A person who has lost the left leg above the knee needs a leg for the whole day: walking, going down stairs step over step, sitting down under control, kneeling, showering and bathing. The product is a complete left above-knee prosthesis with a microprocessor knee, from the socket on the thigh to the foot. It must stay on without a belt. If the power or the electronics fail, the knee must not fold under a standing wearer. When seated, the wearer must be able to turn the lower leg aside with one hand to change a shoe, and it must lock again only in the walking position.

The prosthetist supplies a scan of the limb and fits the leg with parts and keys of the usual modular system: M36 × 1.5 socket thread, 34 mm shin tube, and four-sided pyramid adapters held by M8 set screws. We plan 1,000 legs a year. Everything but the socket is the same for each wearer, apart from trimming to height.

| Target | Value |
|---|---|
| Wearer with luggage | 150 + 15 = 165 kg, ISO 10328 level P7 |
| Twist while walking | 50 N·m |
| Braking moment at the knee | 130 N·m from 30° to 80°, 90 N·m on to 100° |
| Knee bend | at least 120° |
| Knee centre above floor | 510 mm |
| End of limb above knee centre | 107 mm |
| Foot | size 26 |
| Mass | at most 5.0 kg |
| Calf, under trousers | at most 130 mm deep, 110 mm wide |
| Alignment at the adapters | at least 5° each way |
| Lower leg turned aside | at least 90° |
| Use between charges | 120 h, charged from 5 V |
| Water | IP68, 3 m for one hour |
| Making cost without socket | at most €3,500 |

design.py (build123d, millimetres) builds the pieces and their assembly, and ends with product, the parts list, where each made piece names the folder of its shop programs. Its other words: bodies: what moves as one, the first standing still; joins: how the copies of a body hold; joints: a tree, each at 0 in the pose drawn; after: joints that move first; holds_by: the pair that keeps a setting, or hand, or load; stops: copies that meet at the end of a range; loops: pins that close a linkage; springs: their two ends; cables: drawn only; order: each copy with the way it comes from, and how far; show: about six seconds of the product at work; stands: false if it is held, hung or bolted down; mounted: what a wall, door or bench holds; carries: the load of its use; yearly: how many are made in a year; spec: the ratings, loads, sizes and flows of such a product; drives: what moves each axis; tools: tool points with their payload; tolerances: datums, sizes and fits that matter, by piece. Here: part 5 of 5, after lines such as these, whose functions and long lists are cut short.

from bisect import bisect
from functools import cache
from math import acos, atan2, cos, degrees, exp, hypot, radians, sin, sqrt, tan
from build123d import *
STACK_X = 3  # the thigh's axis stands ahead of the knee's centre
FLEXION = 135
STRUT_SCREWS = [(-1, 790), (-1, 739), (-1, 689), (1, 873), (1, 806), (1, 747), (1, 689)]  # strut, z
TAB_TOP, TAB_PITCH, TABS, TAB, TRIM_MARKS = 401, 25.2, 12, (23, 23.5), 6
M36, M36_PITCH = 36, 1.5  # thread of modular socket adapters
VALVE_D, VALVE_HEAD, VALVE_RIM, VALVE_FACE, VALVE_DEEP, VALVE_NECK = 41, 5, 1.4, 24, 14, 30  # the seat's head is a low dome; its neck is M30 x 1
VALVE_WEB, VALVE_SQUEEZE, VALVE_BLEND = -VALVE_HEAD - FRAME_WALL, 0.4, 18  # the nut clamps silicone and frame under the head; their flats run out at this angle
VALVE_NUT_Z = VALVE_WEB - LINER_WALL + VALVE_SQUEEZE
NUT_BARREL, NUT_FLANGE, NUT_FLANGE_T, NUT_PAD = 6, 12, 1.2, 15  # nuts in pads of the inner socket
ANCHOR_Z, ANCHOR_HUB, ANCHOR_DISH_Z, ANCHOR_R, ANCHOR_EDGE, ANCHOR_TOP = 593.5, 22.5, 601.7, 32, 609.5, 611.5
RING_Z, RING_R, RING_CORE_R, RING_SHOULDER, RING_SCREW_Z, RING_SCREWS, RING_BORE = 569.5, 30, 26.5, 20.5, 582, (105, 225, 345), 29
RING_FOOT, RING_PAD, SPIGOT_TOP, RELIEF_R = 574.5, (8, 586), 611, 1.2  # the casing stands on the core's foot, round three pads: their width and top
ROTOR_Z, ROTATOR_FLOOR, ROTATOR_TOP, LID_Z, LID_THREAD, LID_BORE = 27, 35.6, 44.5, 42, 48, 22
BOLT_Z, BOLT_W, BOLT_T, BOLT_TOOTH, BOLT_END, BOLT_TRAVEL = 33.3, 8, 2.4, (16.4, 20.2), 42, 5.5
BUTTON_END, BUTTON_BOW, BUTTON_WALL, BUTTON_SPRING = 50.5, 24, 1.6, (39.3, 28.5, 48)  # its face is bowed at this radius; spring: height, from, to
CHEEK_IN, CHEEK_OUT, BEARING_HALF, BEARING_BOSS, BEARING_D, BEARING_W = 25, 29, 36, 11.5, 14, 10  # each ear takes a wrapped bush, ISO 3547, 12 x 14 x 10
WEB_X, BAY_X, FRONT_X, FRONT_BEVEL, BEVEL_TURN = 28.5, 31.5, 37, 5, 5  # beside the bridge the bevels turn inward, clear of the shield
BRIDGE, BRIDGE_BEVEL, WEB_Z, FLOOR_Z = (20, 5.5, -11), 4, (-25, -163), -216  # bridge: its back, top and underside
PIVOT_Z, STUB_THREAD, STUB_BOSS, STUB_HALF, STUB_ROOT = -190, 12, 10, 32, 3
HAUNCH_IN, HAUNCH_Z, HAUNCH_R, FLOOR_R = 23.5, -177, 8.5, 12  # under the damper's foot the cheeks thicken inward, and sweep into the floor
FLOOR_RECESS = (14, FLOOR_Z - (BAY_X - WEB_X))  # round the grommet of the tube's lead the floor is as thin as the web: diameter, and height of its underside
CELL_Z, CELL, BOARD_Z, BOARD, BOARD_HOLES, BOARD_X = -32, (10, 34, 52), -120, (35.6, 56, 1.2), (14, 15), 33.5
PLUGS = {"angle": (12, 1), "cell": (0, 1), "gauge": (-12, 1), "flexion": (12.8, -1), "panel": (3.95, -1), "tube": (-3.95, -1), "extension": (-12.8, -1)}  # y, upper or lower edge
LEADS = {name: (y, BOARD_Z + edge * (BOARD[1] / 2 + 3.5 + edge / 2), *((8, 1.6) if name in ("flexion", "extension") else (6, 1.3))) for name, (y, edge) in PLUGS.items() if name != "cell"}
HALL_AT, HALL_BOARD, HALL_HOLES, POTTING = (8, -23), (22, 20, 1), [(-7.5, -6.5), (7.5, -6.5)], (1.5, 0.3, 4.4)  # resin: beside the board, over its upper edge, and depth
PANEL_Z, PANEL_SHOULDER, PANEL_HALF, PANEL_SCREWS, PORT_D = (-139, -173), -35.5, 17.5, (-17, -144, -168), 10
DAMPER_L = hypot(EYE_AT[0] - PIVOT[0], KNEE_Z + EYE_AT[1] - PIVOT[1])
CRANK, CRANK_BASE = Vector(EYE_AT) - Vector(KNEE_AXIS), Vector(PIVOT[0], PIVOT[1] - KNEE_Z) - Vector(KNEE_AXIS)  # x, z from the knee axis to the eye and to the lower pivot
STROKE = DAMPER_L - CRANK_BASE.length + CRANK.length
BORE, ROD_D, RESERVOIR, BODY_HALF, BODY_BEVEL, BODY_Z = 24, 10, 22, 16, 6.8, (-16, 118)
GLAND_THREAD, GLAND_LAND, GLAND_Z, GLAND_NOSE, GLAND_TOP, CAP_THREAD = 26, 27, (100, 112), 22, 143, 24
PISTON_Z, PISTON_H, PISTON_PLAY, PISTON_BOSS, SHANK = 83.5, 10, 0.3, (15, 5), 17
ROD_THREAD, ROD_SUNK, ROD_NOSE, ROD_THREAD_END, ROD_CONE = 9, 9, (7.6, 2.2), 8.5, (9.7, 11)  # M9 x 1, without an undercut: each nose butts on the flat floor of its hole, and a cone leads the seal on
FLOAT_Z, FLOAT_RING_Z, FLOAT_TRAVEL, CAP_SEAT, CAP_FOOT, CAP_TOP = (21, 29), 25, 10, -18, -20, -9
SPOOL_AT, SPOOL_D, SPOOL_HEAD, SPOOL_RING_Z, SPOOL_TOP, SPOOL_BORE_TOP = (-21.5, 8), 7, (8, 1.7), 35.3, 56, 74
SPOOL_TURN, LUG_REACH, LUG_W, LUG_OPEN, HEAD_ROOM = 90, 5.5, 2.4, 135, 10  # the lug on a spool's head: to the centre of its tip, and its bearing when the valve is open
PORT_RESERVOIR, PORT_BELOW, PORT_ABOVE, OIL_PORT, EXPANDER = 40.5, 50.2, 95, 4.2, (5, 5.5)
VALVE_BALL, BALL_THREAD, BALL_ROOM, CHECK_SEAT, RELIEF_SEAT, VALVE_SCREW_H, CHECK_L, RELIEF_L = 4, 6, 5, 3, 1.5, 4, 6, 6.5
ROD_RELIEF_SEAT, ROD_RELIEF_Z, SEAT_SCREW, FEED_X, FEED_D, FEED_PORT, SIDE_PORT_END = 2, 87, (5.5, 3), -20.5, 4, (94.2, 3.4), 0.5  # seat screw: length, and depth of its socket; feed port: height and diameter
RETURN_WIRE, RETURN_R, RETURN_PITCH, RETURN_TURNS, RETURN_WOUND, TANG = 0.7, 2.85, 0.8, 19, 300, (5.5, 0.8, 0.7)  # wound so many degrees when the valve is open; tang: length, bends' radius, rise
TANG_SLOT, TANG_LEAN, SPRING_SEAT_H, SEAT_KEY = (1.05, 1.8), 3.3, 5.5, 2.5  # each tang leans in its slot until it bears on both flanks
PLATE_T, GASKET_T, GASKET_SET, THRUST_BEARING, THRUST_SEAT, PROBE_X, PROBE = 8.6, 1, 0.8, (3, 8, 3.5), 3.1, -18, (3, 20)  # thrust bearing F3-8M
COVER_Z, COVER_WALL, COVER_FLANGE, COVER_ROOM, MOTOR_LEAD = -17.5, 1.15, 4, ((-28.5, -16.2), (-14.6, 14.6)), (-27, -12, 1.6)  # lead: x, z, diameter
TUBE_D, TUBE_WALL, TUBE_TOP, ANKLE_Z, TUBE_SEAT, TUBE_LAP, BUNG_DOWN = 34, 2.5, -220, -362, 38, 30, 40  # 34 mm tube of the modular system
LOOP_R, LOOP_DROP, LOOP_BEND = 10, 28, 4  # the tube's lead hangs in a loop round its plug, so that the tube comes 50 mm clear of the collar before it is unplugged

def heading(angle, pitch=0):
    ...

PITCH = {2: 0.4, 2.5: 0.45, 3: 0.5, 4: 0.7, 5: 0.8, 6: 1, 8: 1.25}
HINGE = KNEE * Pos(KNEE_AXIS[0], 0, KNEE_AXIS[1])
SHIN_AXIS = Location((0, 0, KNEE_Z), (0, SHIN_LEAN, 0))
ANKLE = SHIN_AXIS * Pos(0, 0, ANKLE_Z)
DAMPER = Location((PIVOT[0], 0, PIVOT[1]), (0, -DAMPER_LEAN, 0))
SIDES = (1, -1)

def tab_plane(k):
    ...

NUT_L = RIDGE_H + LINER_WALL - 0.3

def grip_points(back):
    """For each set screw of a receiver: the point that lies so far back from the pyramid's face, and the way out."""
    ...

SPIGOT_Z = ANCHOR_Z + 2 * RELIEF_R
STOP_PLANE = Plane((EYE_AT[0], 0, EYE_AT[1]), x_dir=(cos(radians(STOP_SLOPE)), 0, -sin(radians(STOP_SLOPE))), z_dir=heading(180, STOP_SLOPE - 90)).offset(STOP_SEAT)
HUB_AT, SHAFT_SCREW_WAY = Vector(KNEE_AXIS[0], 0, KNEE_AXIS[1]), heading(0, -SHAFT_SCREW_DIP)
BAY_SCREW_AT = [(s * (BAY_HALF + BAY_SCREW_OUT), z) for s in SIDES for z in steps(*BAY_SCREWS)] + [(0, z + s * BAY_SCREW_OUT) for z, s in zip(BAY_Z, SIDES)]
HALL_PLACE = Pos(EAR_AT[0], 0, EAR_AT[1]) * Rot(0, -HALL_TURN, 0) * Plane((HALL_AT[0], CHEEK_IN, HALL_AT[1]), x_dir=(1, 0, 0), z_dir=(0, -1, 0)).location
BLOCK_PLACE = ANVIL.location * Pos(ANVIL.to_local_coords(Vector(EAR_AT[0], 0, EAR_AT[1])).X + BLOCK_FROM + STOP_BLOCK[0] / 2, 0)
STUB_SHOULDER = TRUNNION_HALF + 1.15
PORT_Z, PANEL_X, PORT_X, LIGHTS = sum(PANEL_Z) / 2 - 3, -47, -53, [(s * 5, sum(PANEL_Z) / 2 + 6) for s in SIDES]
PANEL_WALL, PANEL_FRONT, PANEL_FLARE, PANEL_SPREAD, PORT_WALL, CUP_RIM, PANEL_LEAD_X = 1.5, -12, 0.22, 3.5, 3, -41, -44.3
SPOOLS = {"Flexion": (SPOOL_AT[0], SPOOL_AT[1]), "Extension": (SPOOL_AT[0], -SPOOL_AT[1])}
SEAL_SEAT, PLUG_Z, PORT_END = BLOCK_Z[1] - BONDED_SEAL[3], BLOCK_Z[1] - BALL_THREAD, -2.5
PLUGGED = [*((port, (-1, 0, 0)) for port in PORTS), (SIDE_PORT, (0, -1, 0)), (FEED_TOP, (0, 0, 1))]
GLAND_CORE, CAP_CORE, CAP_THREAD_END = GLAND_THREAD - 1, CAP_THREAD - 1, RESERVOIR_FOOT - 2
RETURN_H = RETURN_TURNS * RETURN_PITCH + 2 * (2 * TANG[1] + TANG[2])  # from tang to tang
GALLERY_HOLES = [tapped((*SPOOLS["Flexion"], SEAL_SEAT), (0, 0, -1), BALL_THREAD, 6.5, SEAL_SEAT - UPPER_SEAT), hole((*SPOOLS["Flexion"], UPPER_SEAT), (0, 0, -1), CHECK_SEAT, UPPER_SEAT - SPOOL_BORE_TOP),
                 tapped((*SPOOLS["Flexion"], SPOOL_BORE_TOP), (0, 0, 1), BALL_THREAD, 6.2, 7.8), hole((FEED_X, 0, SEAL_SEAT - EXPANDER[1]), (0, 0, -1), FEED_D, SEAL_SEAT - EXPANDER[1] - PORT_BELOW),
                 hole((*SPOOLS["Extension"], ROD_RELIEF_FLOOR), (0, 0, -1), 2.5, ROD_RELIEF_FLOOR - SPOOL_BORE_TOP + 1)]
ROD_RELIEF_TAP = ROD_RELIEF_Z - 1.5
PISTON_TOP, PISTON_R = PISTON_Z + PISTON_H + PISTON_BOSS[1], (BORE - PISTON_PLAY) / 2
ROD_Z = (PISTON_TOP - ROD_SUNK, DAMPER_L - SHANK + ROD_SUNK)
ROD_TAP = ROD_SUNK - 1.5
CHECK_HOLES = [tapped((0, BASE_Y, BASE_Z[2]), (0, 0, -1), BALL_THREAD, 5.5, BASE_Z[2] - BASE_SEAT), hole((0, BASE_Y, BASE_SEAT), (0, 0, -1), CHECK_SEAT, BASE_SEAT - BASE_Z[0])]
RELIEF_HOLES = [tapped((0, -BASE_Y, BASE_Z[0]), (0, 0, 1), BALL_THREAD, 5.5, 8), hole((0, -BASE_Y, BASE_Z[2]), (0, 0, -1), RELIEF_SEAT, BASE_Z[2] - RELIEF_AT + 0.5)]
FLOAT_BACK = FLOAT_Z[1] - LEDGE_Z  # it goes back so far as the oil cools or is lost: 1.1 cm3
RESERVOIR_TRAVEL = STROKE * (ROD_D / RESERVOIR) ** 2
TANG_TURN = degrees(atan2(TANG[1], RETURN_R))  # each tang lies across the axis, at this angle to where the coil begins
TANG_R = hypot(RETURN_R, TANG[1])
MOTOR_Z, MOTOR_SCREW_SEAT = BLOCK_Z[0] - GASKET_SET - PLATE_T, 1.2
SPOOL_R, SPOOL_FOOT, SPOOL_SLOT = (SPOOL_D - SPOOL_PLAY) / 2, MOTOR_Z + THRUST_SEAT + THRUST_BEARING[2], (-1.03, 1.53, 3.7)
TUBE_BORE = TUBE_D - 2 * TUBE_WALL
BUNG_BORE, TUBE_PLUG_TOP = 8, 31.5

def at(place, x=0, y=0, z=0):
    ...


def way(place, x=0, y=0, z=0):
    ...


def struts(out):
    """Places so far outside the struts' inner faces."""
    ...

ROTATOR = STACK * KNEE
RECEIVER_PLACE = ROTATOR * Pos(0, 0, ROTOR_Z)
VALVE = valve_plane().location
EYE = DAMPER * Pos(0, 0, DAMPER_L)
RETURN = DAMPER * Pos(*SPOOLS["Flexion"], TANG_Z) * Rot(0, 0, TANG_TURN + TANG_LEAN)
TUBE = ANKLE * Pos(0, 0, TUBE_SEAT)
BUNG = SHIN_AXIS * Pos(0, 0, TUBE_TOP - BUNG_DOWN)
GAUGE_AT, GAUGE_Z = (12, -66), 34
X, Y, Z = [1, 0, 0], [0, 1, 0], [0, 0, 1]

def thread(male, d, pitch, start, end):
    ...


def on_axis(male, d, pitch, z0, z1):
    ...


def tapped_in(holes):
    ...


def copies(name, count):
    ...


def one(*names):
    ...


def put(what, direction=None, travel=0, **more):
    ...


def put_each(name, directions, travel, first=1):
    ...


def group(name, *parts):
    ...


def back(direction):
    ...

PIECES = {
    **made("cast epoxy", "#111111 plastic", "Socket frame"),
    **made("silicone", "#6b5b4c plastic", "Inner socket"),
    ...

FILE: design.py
for name, threads in {
    "Strut nut": [on_axis(False, 4, PITCH[4], NUT_L, -NUT_FLANGE_T)],
    "Valve seat": [on_axis(True, VALVE_NECK, 1, -VALVE_DEEP, VALVE_WEB)], "Valve nut": [on_axis(False, VALVE_NECK, 1, -VALVE_DEEP, VALVE_NUT_Z)],
    "Anchor": [on_axis(False, M36, M36_PITCH, ANCHOR_Z, ANCHOR_TOP)], "Ring core": [on_axis(True, M36, M36_PITCH, SPIGOT_TOP, SPIGOT_Z), on_axis(False, M36, M36_PITCH, RING_Z, 582.5)],
    "Pyramid receiver": [on_axis(True, M36, M36_PITCH, 44, 35)], "Knee frame": [thread(False, STUB_THREAD, 1, (0, s * STUB_HALF, PIVOT_Z), (0, s * HAUNCH_IN, PIVOT_Z)) for s in SIDES],
    "Stub axle": [on_axis(True, STUB_THREAD, 1, STUB_SHOULDER, STUB_HALF - 1.6)],
    "Rotator housing": [on_axis(False, LID_THREAD, 1, ROTATOR_TOP, 37.8)], "Rotator lid": [on_axis(True, LID_THREAD, 1, 38, ROTATOR_TOP)],
    "Cylinder": [on_axis(False, CAP_THREAD, 1, BODY_Z[0], CAP_THREAD_END), on_axis(False, GLAND_THREAD, 1, GLAND_Z[1], 99.5), *tapped_in(GALLERY_HOLES),
                 thread(False, BALL_THREAD, PITCH[BALL_THREAD], (*SPOOLS["Extension"], SEAL_SEAT), (*SPOOLS["Extension"], ROD_RELIEF_TAP))], "Rod guide": [on_axis(True, GLAND_THREAD, 1, GLAND_Z[0], 110)],
    "Reservoir cap": [on_axis(True, CAP_THREAD, 1, CAP_TOP, BODY_Z[0] + 1.6)], "Piston": [on_axis(False, ROD_THREAD, 1, PISTON_TOP, PISTON_TOP - ROD_TAP)],
    "Rod eye": [on_axis(False, ROD_THREAD, 1, -SHANK, ROD_TAP - SHANK)], "Piston rod": [on_axis(True, ROD_THREAD, 1, end + s * ROD_NOSE[1], end + s * ROD_THREAD_END) for end, s in zip(ROD_Z, SIDES)],
    "Relief seat": [on_axis(True, BALL_THREAD, PITCH[BALL_THREAD], 0, SEAT_SCREW[0])], "Spring seat": [on_axis(True, BALL_THREAD, PITCH[BALL_THREAD], 0, SPRING_SEAT_H)],
    "Base valve": tapped_in(CHECK_HOLES + RELIEF_HOLES), "Valve screw": [on_axis(True, BALL_THREAD, PITCH[BALL_THREAD], 0, VALVE_SCREW_H)],
    "Check plug": [on_axis(True, BALL_THREAD, PITCH[BALL_THREAD], -BALL_THREAD, -1.5)],
}.items():
    PIECES[name]["threads"] = threads

ROTATOR_PARTS = [*one("Rotator housing", "Thrust ring", "Rotator bush", "Rotator lid", "Button snout", "Button spring"), *copies("Snout screw", 2)]
BODIES = {
    "thigh": one("Socket frame"),
    "head": [*ROTATOR_PARTS, *copies("Pyramid set screw", 4), *one("Knee head", "Main shaft", "Shaft set screw", "Ring magnet", "Damper pin", "Pin circlip"),
             *copies("Flexion stop", 2), *copies("Thrust washer", 2), *copies("Pin set screw", 2), *copies("Stop screw", 2)],
    "button": one("Lock bolt", "Release button"),
    "shin": [*one("Knee frame", "Stop block", "Extension bumper", "Cell", "Main board", "Angle board", "Angle potting", "Knee gauge", "Bay seal", "Bay lid", "Cell pad", "Rear panel", "Charging port", "Sensor tube", "Tube bung",
                  "Lower bung", "Panel potting", "Tube socket", "Tube plug", "Ankle receiver", "Foot block", "Toe spring", "Clamp plate", "Heel spring", "Heel wedge", "Foot shell", "Cover clamp", "Calf sleeve", "End tab",
                  "Diamond pad", "Shin shield", "Shield clip"), *copies("Pyramid set screw", 8)[4:], *copies("Closure tab", TABS), *copies("Board screw", 6), *copies("Bay screw", len(BAY_SCREW_AT)), *copies("Panel screw", 4),
             *copies("Cable grommet", 5), "Collar O-ring-1",
             *[copy for name in ("Knee bush", "Bearing cap", "Shield peg", "Block screw", "Stub axle", "Clamp screw", "Motor grommet", "Light", "Bung O-ring", "Tube gauge", "Foot bolt", "Heel screw") for copy in copies(name, 2)]],
    "cylinder": [*one("Cylinder", "Base valve", "Relief seat", "Spring seat", "Return spring", "Rod guide", "Guide O-ring", "Rod seal", "Seal retainer", "Plain bush", "Rod wiper", "Damper cap", "Reservoir spring",
                      "Reservoir cap", "Motor plate", "Motor cover", "Oil thermistor", "Heat sink", "Ball stop", "Check plug", "Gallery plug"), *copies("Valve ball", 4), *copies("Port plug", len(PLUGGED)), *copies("Motor screw", 4),
                 *[copy for name in ("Pivot bush", "Check spring", "Valve screw", "Bonded seal ring", "Bonded seal lip", "Thrust race", "Motor gasket", "Valve motor",
                                     "Relief spring", "Cover spacer", "Cover screw", "Sink screw") for copy in copies(name, 2)]],
    "rod": [*one("Piston rod", "Piston", "Piston O-ring", "Glide ring", "Guide band", "Rod eye"), "Plain bush-2"],
    "reservoir piston": one("Reservoir piston", "Reservoir O-ring"),
    **{f"{name.lower()} spool": [f"{name} spool-1", f"Spool O-ring-{k}", f"Thrust balls-{k}", f"Motor shaft-{k}"] for k, name in enumerate(SPOOLS, 1)},
}
JOINS = [[f"{a}-1", f"{b}-1", how] for a, b, how in (
    ("Socket frame", "Anchor", "overmould"), ("Valve grip", "Valve seat", "snap"), ("Valve tether", "Valve grip", "glue"), ("Valve tether", "Socket frame", "glue"),
    ("Front band", "Socket frame", "glue"), ("Rear band", "Socket frame", "glue"), ("Angle potting", "Knee frame", "glue"), ("Oil thermistor", "Motor plate", "glue"),
    ("Valve grip", "Valve plug", "glue"), ("Release button", "Lock bolt", "glue"), ("Ring magnet", "Knee head", "glue"), ("Extension bumper", "Knee frame", "glue"),
    ("Cell pad", "Bay lid", "glue"), ("Knee gauge", "Knee frame", "glue"), ("Charging port", "Rear panel", "glue"), ("Base valve", "Cylinder", "press"),
    ("Seal retainer", "Rod guide", "press"), ("Plain bush", "Rod guide", "press"), ("Rod wiper", "Rod guide", "press"), ("Damper cap", "Rod guide", "glue"),
    ("Sensor tube", "Knee frame", "clamp"), ("Sensor tube", "Ankle receiver", "glue"), ("Tube bung", "Sensor tube", "glue"), ("Lower bung", "Sensor tube", "glue"), ("Tube socket", "Tube bung", "glue"),
    ("Tube plug", "Tube socket", "press"), ("Foot shell", "Heel spring", "snap"), ("Cover clamp", "Sensor tube", "snap"), ("Calf sleeve", "Cover clamp", "glue"), ("Calf sleeve", "Knee frame", "press"),
    ("Thrust ring", "Rotator housing", "glue"), ("Shield clip", "Shin shield", "glue"), ("Shield clip", "Knee frame", "snap"), ("End tab", "Calf sleeve", "sew"),
    ("Diamond pad", "Calf sleeve", "sew"), ("Panel potting", "Rear panel", "glue"))]
JOINS += [["Plain bush-2", "Rod eye-1", "press"]] + [[copy, f"{other}-1", how] for name, count, other, how in (
    ("Knee bush", 2, "Knee frame", "press"), ("Bearing cap", 2, "Knee frame", "glue"), ("Shield peg", 2, "Knee frame", "glue"), ("Shield peg", 2, "Shin shield", "snap"), ("Pivot bush", 2, "Cylinder", "press"),
    ("Light", 2, "Rear panel", "glue"), ("Tube gauge", 2, "Sensor tube", "glue"), ("Closure tab", TABS, "Calf sleeve", "sew"),
    ("Strut nut", len(STRUT_SCREWS), "Inner socket", "press"), ("Port plug", len(PLUGGED), "Cylinder", "press")) for copy in copies(name, count)]
JOINS += [[f"Motor shaft-{k}", f"{name} spool-1", "glue"] for k, name in enumerate(SPOOLS, 1)]  # cured with the spools in their bores
JOINS += [[copy, f"{other}-1", "glue"] for name, count, other in (
    ("Reservoir cap", 1, "Cylinder"), ("Rod guide", 1, "Cylinder"), ("Valve screw", 2, "Base valve"), ("Piston", 1, "Piston rod"), ("Rod eye", 1, "Piston rod"),
    ("Stub axle", 2, "Knee frame"), ("Rotator lid", 1, "Rotator housing"), ("Pyramid receiver", 1, "Ring core"), ("Relief seat", 1, "Cylinder"), ("Spring seat", 1, "Cylinder")) for copy in copies(name, count)]
JOINS += [[screw, nut, "glue"] for screw, nut in zip(*(copies(name, len(STRUT_SCREWS)) for name in ("Strut screw", "Strut nut")))]

UP, DOWN, FORE, AFT = way(SHIN_AXIS, z=1), way(SHIN_AXIS, z=-1), way(SHIN_AXIS, x=1), way(SHIN_AXIS, x=-1)
OUT, IN, BEHIND, FACING = way(DAMPER, z=1), way(DAMPER, z=-1), way(DAMPER, x=-1), [Y, back(Y)]
STRUT_WAYS = [way(place, z=1) for place in struts(0)]


def set_screws(name, place, first=1):
    return put_each(name, [way(place, *out) for _, out in grip_points(0)], 20, first)


ORDER = [
    group("rod guide", put("Rod guide-1"), put("Rod seal-1", IN, 12), put("Seal retainer-1", IN, 6), put("Plain bush-1", OUT, 24), put("Rod wiper-1", OUT, 8), put("Guide O-ring-1", IN, 20)),
    group("base valve", put("Base valve-1"), put("Valve ball-2", OUT, 16), put("Check spring-2", OUT, 14), put("Ball stop-1", OUT, 12), put("Valve screw-1", OUT, 6),
          put("Valve ball-3", IN, 16), put("Relief spring-1", IN, 14), put("Valve screw-2", IN, 6)),
    group("piston", put("Piston-1"), put("Piston O-ring-1", IN, 10), put("Glide ring-1", in_place="opened"),  # it is stretched over a cone, and sized again in a sleeve
          put("Guide band-1", IN, 6), put("Piston rod-1", OUT, 14)),
    group("rod eye", put("Rod eye-1"), put("Plain bush-2", Y, 18)),
    group("reservoir piston", put("Reservoir piston-1"), put("Reservoir O-ring-1", OUT, 8)),
    *[group(f"{name.lower()} spool", put(f"{name} spool-1"), put(f"Spool O-ring-{k}", OUT, 26)) for k, name in enumerate(SPOOLS, 1)],
    group("valve drives", put("Motor plate-1"), put(["Valve motor-1", "Motor shaft-1"], IN, 14), put(["Valve motor-2", "Motor shaft-2"], IN, 14), put(copies("Motor screw", 4), OUT, 10),
          *[put([f"Thrust race-{k}", f"Thrust balls-{k}"], OUT, 10) for k in (1, 2)], put("Oil thermistor-1", OUT, 12), put("@flexion spool", OUT, 6), put("@extension spool", OUT, 6),
          put("Motor gasket-1", OUT, 35), put("Return spring-1", OUT, 4)),
    # It is filled under vacuum through the two galleries, with the reservoir's piston at its depth and no spring behind it; then the plugs go in, and the cap is run in under a press.
    group("damper", put("Cylinder-1"), put_each("Pivot bush", FACING, 10), put_each("Port plug", [way(DAMPER, *out) for _, out in PLUGGED], 8), put("Spring seat-1", IN, 50),
          put("@base valve", OUT, 90), put("@piston", OUT, 40),
          put("@rod guide", OUT, 100), put("@reservoir piston", IN, 48), put("@valve drives", IN, 48), put("Motor gasket-2", IN, 44), put("Motor cover-1", IN, 44),
          put(copies("Cover spacer", 2), IN, 8), put(copies("Cover screw", 2), IN, 22), put("Valve ball-1", OUT, 20), put("Check spring-1", OUT, 16),
          put("Relief spring-2", OUT, 30), put("Valve ball-4", OUT, 22), put("Relief seat-1", OUT, 18),
          *[put([f"Bonded seal ring-{k}", f"Bonded seal lip-{k}"], OUT, 8) for k in (1, 2)], put("Check plug-1", OUT, 14), put("Gallery plug-1", OUT, 8),
          put("Reservoir spring-1", IN, 44), put("Reservoir cap-1", IN, 12), put("Damper cap-1", OUT, 100), put("@rod eye", OUT, 14),
          put("Heat sink-1", BEHIND, 10), put(copies("Sink screw", 2), BEHIND, 16)),
    group("knee head", put("Knee head-1"), put("Ring magnet-1", Y, 8), put_each("Thrust washer", FACING, 4), put(copies("Flexion stop", 2), STOP_PLANE.z_dir, 10),
          put(copies("Stop screw", 2), STOP_PLANE.z_dir, 12)),
    group("rear panel", put("Rear panel-1"), put("Charging port-1", AFT, 12), put(copies("Light", 2), FORE, 14), put("Panel potting-1", in_place="poured")),
    group("tube bung", put("Tube bung-1"), put("Bung O-ring-1", UP, 10), put("Tube socket-1", UP, 18)),
    group("lower bung", put("Lower bung-1"), put("Bung O-ring-2", DOWN, 10)),
    group("tube", put("Sensor tube-1"), put(copies("Tube gauge", 2), DOWN, 58), put("@tube bung", UP, 58), put("Tube plug-1", UP, 45), put("@lower bung", DOWN, 16), put("Ankle receiver-1", DOWN, 34)),
    group("foot", put([*one("Toe spring", "Heel spring", "Heel wedge", "Foot block", "Clamp plate"), *copies("Heel screw", 2), *copies("Foot bolt", 2)]),
          put("Foot shell-1", in_place="opened")),  # the shell is stretched on with a horn
    group("ring unit", put("Ring core-1"), put("Ring casing-1", Z, 32), put_each("Ring screw", [heading(a) for a in RING_SCREWS], 10), put("Pyramid receiver-1", back(Z), 14)),
    group("rotator", put("Rotator housing-1"), put("Lock bolt-1", path=[[0, 19.5, 0], [0, 0, 15]]), put("Thrust ring-1", Z, 12), put("Rotator plate-1", Z, 10), put("Rotator bush-1", Z, 30),
          put("Rotator lid-1", Z, 24), put("@ring unit", Z, 22), set_screws("Receiver set screw", RECEIVER_PLACE),
          put("Button snout-1", back(Y), 28), put(copies("Snout screw", 2), back(Y), 20), put("Button spring-1", back(Y), 18), put("Release button-1", back(Y), 14)),
    group("valve plug", put("Valve plug-1"), put("Plug O-ring-1", way(VALVE, z=-1), 6), put("Valve disc-1", way(VALVE, z=1), 8), put("Valve grip-1", way(VALVE, z=1), 8), put("Valve tether-1", in_place="opened")),
    group("inner socket", put("Inner socket-1"), put_each("Strut nut", map(back, STRUT_WAYS), 12)),
    group("socket", put("Anchor-1"), put("Socket frame-1", Z, 25), put("Pinch screw-1", back(Y), 14), put("Front band-1", Z, 150), put("Rear band-1", Z, 170), put("@inner socket", Z, 330),
          put_each("Strut screw", STRUT_WAYS, 14), put("Valve seat-1", way(VALVE, z=1), 16), put("Valve nut-1", path=[way(VALVE, z=-35), [0, 0, 300]]), put("@valve plug", way(VALVE, z=1), 20)),
    group("bay lid", put("Bay lid-1"), put("Bay seal-1", AFT, 5), put("Cell pad-1", AFT, 10)),
    group("shield", put("Shin shield-1"), put("Shield clip-1", AFT, 70)),
    put("Knee frame-1"), *put_each("Knee bush", FACING, 14), put("Extension bumper-1", UP, 20),
    put("Angle board-1", back(Y), 8), put(copies("Board screw", 6)[4:], back(Y), 8), put("Angle potting-1", in_place="poured"), put("Knee gauge-1", Y, 5),
    put("@knee head", Z, 40), put("Main shaft-1", Y, 75), put("Shaft set screw-1", SHAFT_SCREW_WAY, 50), *put_each("Bearing cap", FACING, 4), *put_each("Shield peg", FACING, 8),
    put("Stop block-1", path=[way(SHIN_AXIS, -12, 0, -25), way(SHIN_AXIS, -50)]), put(copies("Block screw", 2), way(SHIN_AXIS * BLOCK_PLACE, z=1), 30),
    put("@damper", AFT, 60), *put_each("Stub axle", FACING, 20), put("Damper pin-1", back(Y), 45), put("Pin circlip-1", path=[[0, 2.7, 0], [-25, 0, 0]]), put(copies("Pin set screw", 2), back(X), 10),
    put("@rear panel", AFT, 30), put(copies("Panel screw", 4)[:2], Y, 8), put(copies("Panel screw", 4)[2:], back(Y), 8),
    put("Collar O-ring-1", DOWN, 45), put("Cable grommet-5", DOWN, 50), put("@tube", DOWN, 50), put(copies("Clamp screw", 2), back(Y), 18),
    # Each lead's plug is passed through the web, and its grommet pulled in after it; the bay is shut last
    *put_each("Cable grommet", [AFT] * 4, 5), put(copies("Motor grommet", 2), AFT, 5), put("Cell-1", FORE, 10), put("Main board-1", FORE, 10), put(copies("Board screw", 4), FORE, 10),
    put("@bay lid", FORE, 10), put(copies("Bay screw", len(BAY_SCREW_AT)), FORE, 8), put("@foot", DOWN, 30), *set_screws("Pyramid set screw", ANKLE, 5),
    put("Cover clamp-1", AFT, 50), put("Calf sleeve-1", in_place="opened"), *put_each("Closure tab", [tab_plane(k).z_dir for k in range(TABS)], 6), put("End tab-1", tab_plane(TABS).z_dir, 6),
    put("Diamond pad-1", back(Y), 10), put("@shield", X, 80), put("@rotator", Z, 22), *set_screws("Pyramid set screw", ROTATOR), put("@socket", Z, 14),
]


def in_shin(point, direction):
    return ["shin", at(SHIN_AXIS, *point), way(SHIN_AXIS, *Vector(direction).normalized())]


def lead(plug, *points, beside=0):
    """A cable that ends in its plug on the main board; all but the cell's wires pass the web in a grommet."""
    y, edge = PLUGS[plug]
    _, through, _, d = LEADS.get(plug, (0, 0, 0, 1))
    web = [in_shin((WEB_X - 0.8, y, through), X), in_shin((BAY_X + 0.7, y, through), X)] if plug in LEADS else []
    return {"d": d, "finish": "black rubber", "through": [*points, *web, in_shin((BOARD_X + BOARD[2] + 1.5, y + beside, BOARD_Z + edge * BOARD[1] / 2), (0, 0, -edge))]}


def from_motor(name, side):
    """Out of the cover's side, under the trunnion, and up in front of the cylinder."""
    x, z, _ = MOTOR_LEAD
    start = [["cylinder", at(DAMPER, x, side * y, z), [0, side, 0]] for y in (COVER_ROOM[1][1] - 2, COVER_ROOM[1][1] + 3)]
    return lead(name, *start, ["cylinder", at(DAMPER, x + 4.5, side * 22, z), way(DAMPER, 1)], in_shin((12, side * 21, PIVOT_Z - 15), X), in_shin((23, side * 16, PIVOT_Z + 2), Z),
                in_shin((22.8, PLUGS[name][0], LEADS[name][1] - 7), Z))


def from_tube():
    """Over, down round the plug and up again, through the floor's grommet, and forward under the damper."""
    top, y = TUBE_TOP - BUNG_DOWN + TUBE_PLUG_TOP, PLUGS["tube"][0]
    low, under, over = top - LOOP_DROP + LOOP_R, FLOOR_RECESS[1] - 0.8, FLOOR_Z + 0.6
    loop = [((0, 0, top), Z), ((LOOP_R / 2, 0, top + LOOP_R / 2), X), ((LOOP_R, 0, top), back(Z)), ((LOOP_R, 0, low), back(Z)), ((0, LOOP_R, top - LOOP_DROP), back(X)), ((-LOOP_R, 0, low), Z),
            ((-LOOP_R, 0, under - LOOP_R), Z), ((-LOOP_R / 2, 0, under - LOOP_R / 2), X), ((0, 0, under), Z)]
    rise = [((0, 0, over), Z), ((LOOP_BEND, 0, over + LOOP_BEND), X), ((13, y / 2, FLOOR_Z + 3.5), X), ((22.5, y, FLOOR_Z + 18), Z), ((22.8, y, LEADS["tube"][1] - 7), Z)]
    return lead("tube", *(in_shin(*point) for point in loop + rise))


def wire(start, *points):
    return {"d": 0.8, "finish": "black rubber", "through": [start, *points]}


def moved(knee):
    """The reservoir's piston gives way to the rod."""
    length = (CRANK.rotate(Axis.Z, knee) - CRANK_BASE).length
    return {"knee": knee, "reservoir": round(abs(DAMPER_L - length) * RESERVOIR_TRAVEL / STROKE, 1)}


def oil(start, end, valve):
    return {"of": "hydraulic oil", "bar": 200, "in": at(DAMPER, *start), "out": at(DAMPER, *end), "open": {valve: 0}, "shut": {valve: SPOOL_TURN}, "bore": 2}


def matched(x, y):
    """The sealing land of a spool, or of its bore."""
    return {"at": [x, y, (PORT_RESERVOIR + PORT_BELOW) / 2], "size": [0, 0.006], "ra": 0.2}


product = {
    "name": "Above-knee leg prosthesis with a microprocessor knee",
    "yearly": 1000,
    "pieces": PIECES,
    "bodies": BODIES,
    "joins": JOINS,

    "joints": [
        {"name": "rotator", "type": "hinge", "on": "thigh", "moves": "head", "at": at(ROTATOR, z=ROTATOR_TOP), "axis": Z, "after": {"button": BOLT_TRAVEL},
         "holds_by": one("Rotator plate", "Lock bolt")},
        {"name": "button", "type": "slide", "on": "head", "moves": "button", "at": at(ROTATOR, 0, -BUTTON_END, BOLT_Z), "axis": Y, "range": [0, BOLT_TRAVEL]},
        # No motor bends the knee: the wearer swings it, the oil brakes it, and the reservoir's spring helps it straight
        {"name": "knee", "type": "hinge", "on": "head", "moves": "shin", "at": at(HINGE), "axis": Y, "range": [0, FLEXION], "holds_by": "load"},
        {"name": "lower pivot", "type": "hinge", "on": "shin", "moves": "cylinder", "at": at(DAMPER), "axis": Y},
        {"name": "damper", "type": "slide", "on": "cylinder", "moves": "rod", "at": at(EYE), "axis": IN, "range": [0, round(STROKE + 0.05, 1)]},
        {"name": "reservoir", "type": "slide", "on": "cylinder", "moves": "reservoir piston", "at": at(DAMPER, z=FLOAT_Z[1]), "axis": IN, "range": [FLOAT_BACK, FLOAT_TRAVEL], "holds_by": "load"},
        *[{"name": f"{name.lower()} valve", "type": "hinge", "on": "cylinder", "moves": f"{name.lower()} spool", "at": at(DAMPER, *p, SPOOL_TOP), "axis": OUT, "range": [0, SPOOL_TURN]}
          for name, p in SPOOLS.items()],
    ],
    "loops": [{"between": ["rod", "head"], "at": at(EYE), "axis": Y}],
    "stops": [{"joint": "knee", "at": 0, "between": one("Knee head", "Extension bumper")}, {"joint": "knee", "at": FLEXION, "between": one("Flexion stop", "Stop block")},
              {"joint": "button", "at": 0, "between": one("Lock bolt", "Rotator plate")}, {"joint": "button", "at": BOLT_TRAVEL, "between": one("Release button", "Button snout")},
              {"joint": "reservoir", "at": FLOAT_BACK, "between": one("Reservoir piston", "Cylinder")},
              {"joint": "reservoir", "at": FLOAT_TRAVEL, "between": one("Reservoir piston", "Reservoir cap")},
              *[{"joint": f"{name.lower()} valve", "at": end, "between": one(f"{name} spool", "Motor plate")} for name in SPOOLS for end in (0, SPOOL_TURN)]],
    "springs": [{"copy": "Button spring-1", "from": ["head", at(ROTATOR, 0, -BUTTON_SPRING[1], BUTTON_SPRING[0])], "to": ["button", at(ROTATOR, 0, -BUTTON_SPRING[2], BUTTON_SPRING[0])]},
                {"copy": "Reservoir spring-1", "from": ["cylinder", at(DAMPER, z=CAP_SEAT)], "to": ["reservoir piston", at(DAMPER, z=FLOAT_Z[0])]},
                {"copy": "Return spring-1", "from": ["cylinder", at(RETURN, *heading(TANG_TURN) * (TANG_R - TANG[0]) + Vector(0, 0, RETURN_H))],
                 "to": ["flexion spool", at(RETURN, *heading(-TANG_TURN) * (TANG_R - TANG[0]))]}],
    "drives": [{"joint": f"{name.lower()} valve", "by": [f"Valve motor-{k}", f"Motor shaft-{k}"], "rated": 0.04, "peak": 0.077, "speed": 600, "brake": False} for k, name in enumerate(SPOOLS, 1)],
    "tools": [{"on": "Inner socket-1", "at": [STACK_X, 0, 800], "payload_kg": 165}],
    # Rails: 5 V 0.3 A from the charging port to the charger; 3.7 V 1.4 A from the cell, through a 1.5 A resettable fuse, to both H-bridges and the regulator;
    # 3.3 V 0.15 A from the regulator to the logic, through one switch to gauges, Hall chip and thermistors, and through another to the encoders.
    # Valve motors (0.6 A at stall): one H-bridge each, with their encoders on the processor's inputs, by the six-core leads "flexion" and "extension".
    # Both encoders take 3.3 V from the first lead, only while a valve is driven; the second brings the oil's thermistor to an analogue input, so that the knee warns and stiffens before the oil passes 80 C.
    # Angle board: I2C, lead "angle". Knee gauge and tube gauges: the bridge converter, leads "gauge" and "tube". Port and lights: lead "panel". These have four cores each.
    # The gyroscope, accelerometer and beeper are on the main board. At each start the valves are run against their stops.
    # Mean current over a day of 5000 strides: logic 3 mA, sensors 3, encoders 1, valve moves 3, holding the flexion valve open 2.5; 1800 of the cell's 2000 mAh last 144 h.
    # A prosthesis has no stop button. The flexion valve is open only while its motor is fed: if cell, lead, motor or processor fails, its spring shuts it in 0.15 s,
    # and the knee bears the wearer until the relief valve opens. The board stores enough for a last beep. Its firmware isn't written
    "cables": [
        from_motor("flexion", 1), from_motor("extension", -1),
        *[wire(["cylinder", at(DAMPER, PROBE_X, y, MOTOR_Z), IN], ["cylinder", at(DAMPER, SPOOL_AT[0], y, -7), IN], ["cylinder", at(DAMPER, MOTOR_LEAD[0], -4, MOTOR_LEAD[1] + y), back(Y)],
               ["cylinder", at(DAMPER, MOTOR_LEAD[0], 2 - COVER_ROOM[1][1], MOTOR_LEAD[1] + y), back(Y)]) for y in (-0.5, 0.5)],
        from_tube(),
        *[{"d": 1, "finish": "black rubber", "through": [["shin", at(TUBE, s * (TUBE_BORE / 2 - 0.8), 0, GAUGE_Z + 2), way(TUBE, -s, 0, 0)], ["shin", at(BUNG, s * 1.5, 0, -14), UP]]} for s in SIDES],
        lead("panel", in_shin((PANEL_LEAD_X, 0, PORT_Z), Y), in_shin((PANEL_LEAD_X, 10.5, PORT_Z), Y), in_shin((-40, 19, PORT_Z + 8), (0.4, 0.5, 1)),
             in_shin((-28, 22, PANEL_Z[0] + 1), X), in_shin((12, 21.5, PANEL_SCREWS[1]), X),  # over the damper's foot, and along the outer cheek
             in_shin((21.5, 11, PANEL_SCREWS[1] - 2), (0, -1, -0.4))),
        *[wire(in_shin((PORT_X + PORT_WALL + 1, y + s / 2, z), X), in_shin((PORT_X + 11, y * 0.6 + s / 2, (z + PORT_Z) / 2 + 1), back(Z)), in_shin((PORT_X + 8, y * 0.5 + s / 2, PORT_Z + 1.5), back(X)))
          for y, z in LIGHTS for s in SIDES],  # the lights join the panel's lead behind the port
        lead("angle", in_shin(at(HALL_PLACE, 0, -HALL_BOARD[1] / 2 - POTTING[0], 2.5), way(HALL_PLACE, y=-1)), in_shin((19, 22.5, -70), back(Z)), in_shin((23, 17, -85), (0.4, -1, -0.5))),
        lead("gauge", in_shin((GAUGE_AT[0], 0.8 - CHEEK_IN, GAUGE_AT[1] - 7), back(Z)), in_shin((23, -17, -86), (0.5, 1, -0.4))),
        *[lead("cell", in_shin((BOARD_X + BOARD[2] + 1.5, y, CELL_Z - CELL[2]), back(Z)), beside=y) for y in (-1.5, 0, 1.5)],  # plus, thermistor, minus
    ],
    "carries": [{"on": [f"{name} spring-1"], "newtons": 1620, "way": Z} for name in ("Heel", "Toe")],  # a wearer of 150 kg with 15 kg more, at heel strike and at toe-off
    # Bores and spools scatter alike, so that each bore finds its spool
    "tolerances": {"Cylinder": {"features": [matched(*p) for p in SPOOLS.values()]}, **{f"{name} spool": {"features": [matched(SPOOL_R, 0)]} for name in SPOOLS}},
    "order": ORDER,
    "show": [{"move": moved(60), "seconds": 0.8}, {"move": moved(0), "seconds": 0.7}, {"move": {"flexion valve": 70, "extension valve": 20}, "seconds": 0.3},
             {"move": moved(110), "seconds": 1.2}, {"move": {"button": BOLT_TRAVEL}, "seconds": 0.3}, {"move": {"rotator": 90}, "seconds": 0.9}, {"move": {"rotator": 0}, "seconds": 0.8},
             {"move": {"button": 0, "flexion valve": 0, "extension valve": 0}, "seconds": 0.3}, {"move": moved(0), "seconds": 1}],
    "stands": False,
    "mounted": ["Inner socket-1"],  # held on the wearer's thigh by suction
    # The rating against water is the knee's: its bay, its motors and its tube are sealed, and its angle board, gauges and rear panel are potted.
    "spec": {"grams": 4140, "volts": 3.7, "ip": 68, "run_hours": 120, "loads": [{"in": "Cylinder-1", "bar": 200}],
             "flows": [oil((-11, 0, PORT_BELOW + 10), (SPOOL_AT[0], SPOOL_AT[1], 70), "flexion valve"),
                       oil((FEED_X, 0, 75), (-9.75, 0, PORT_RESERVOIR), "extension valve")]},
}
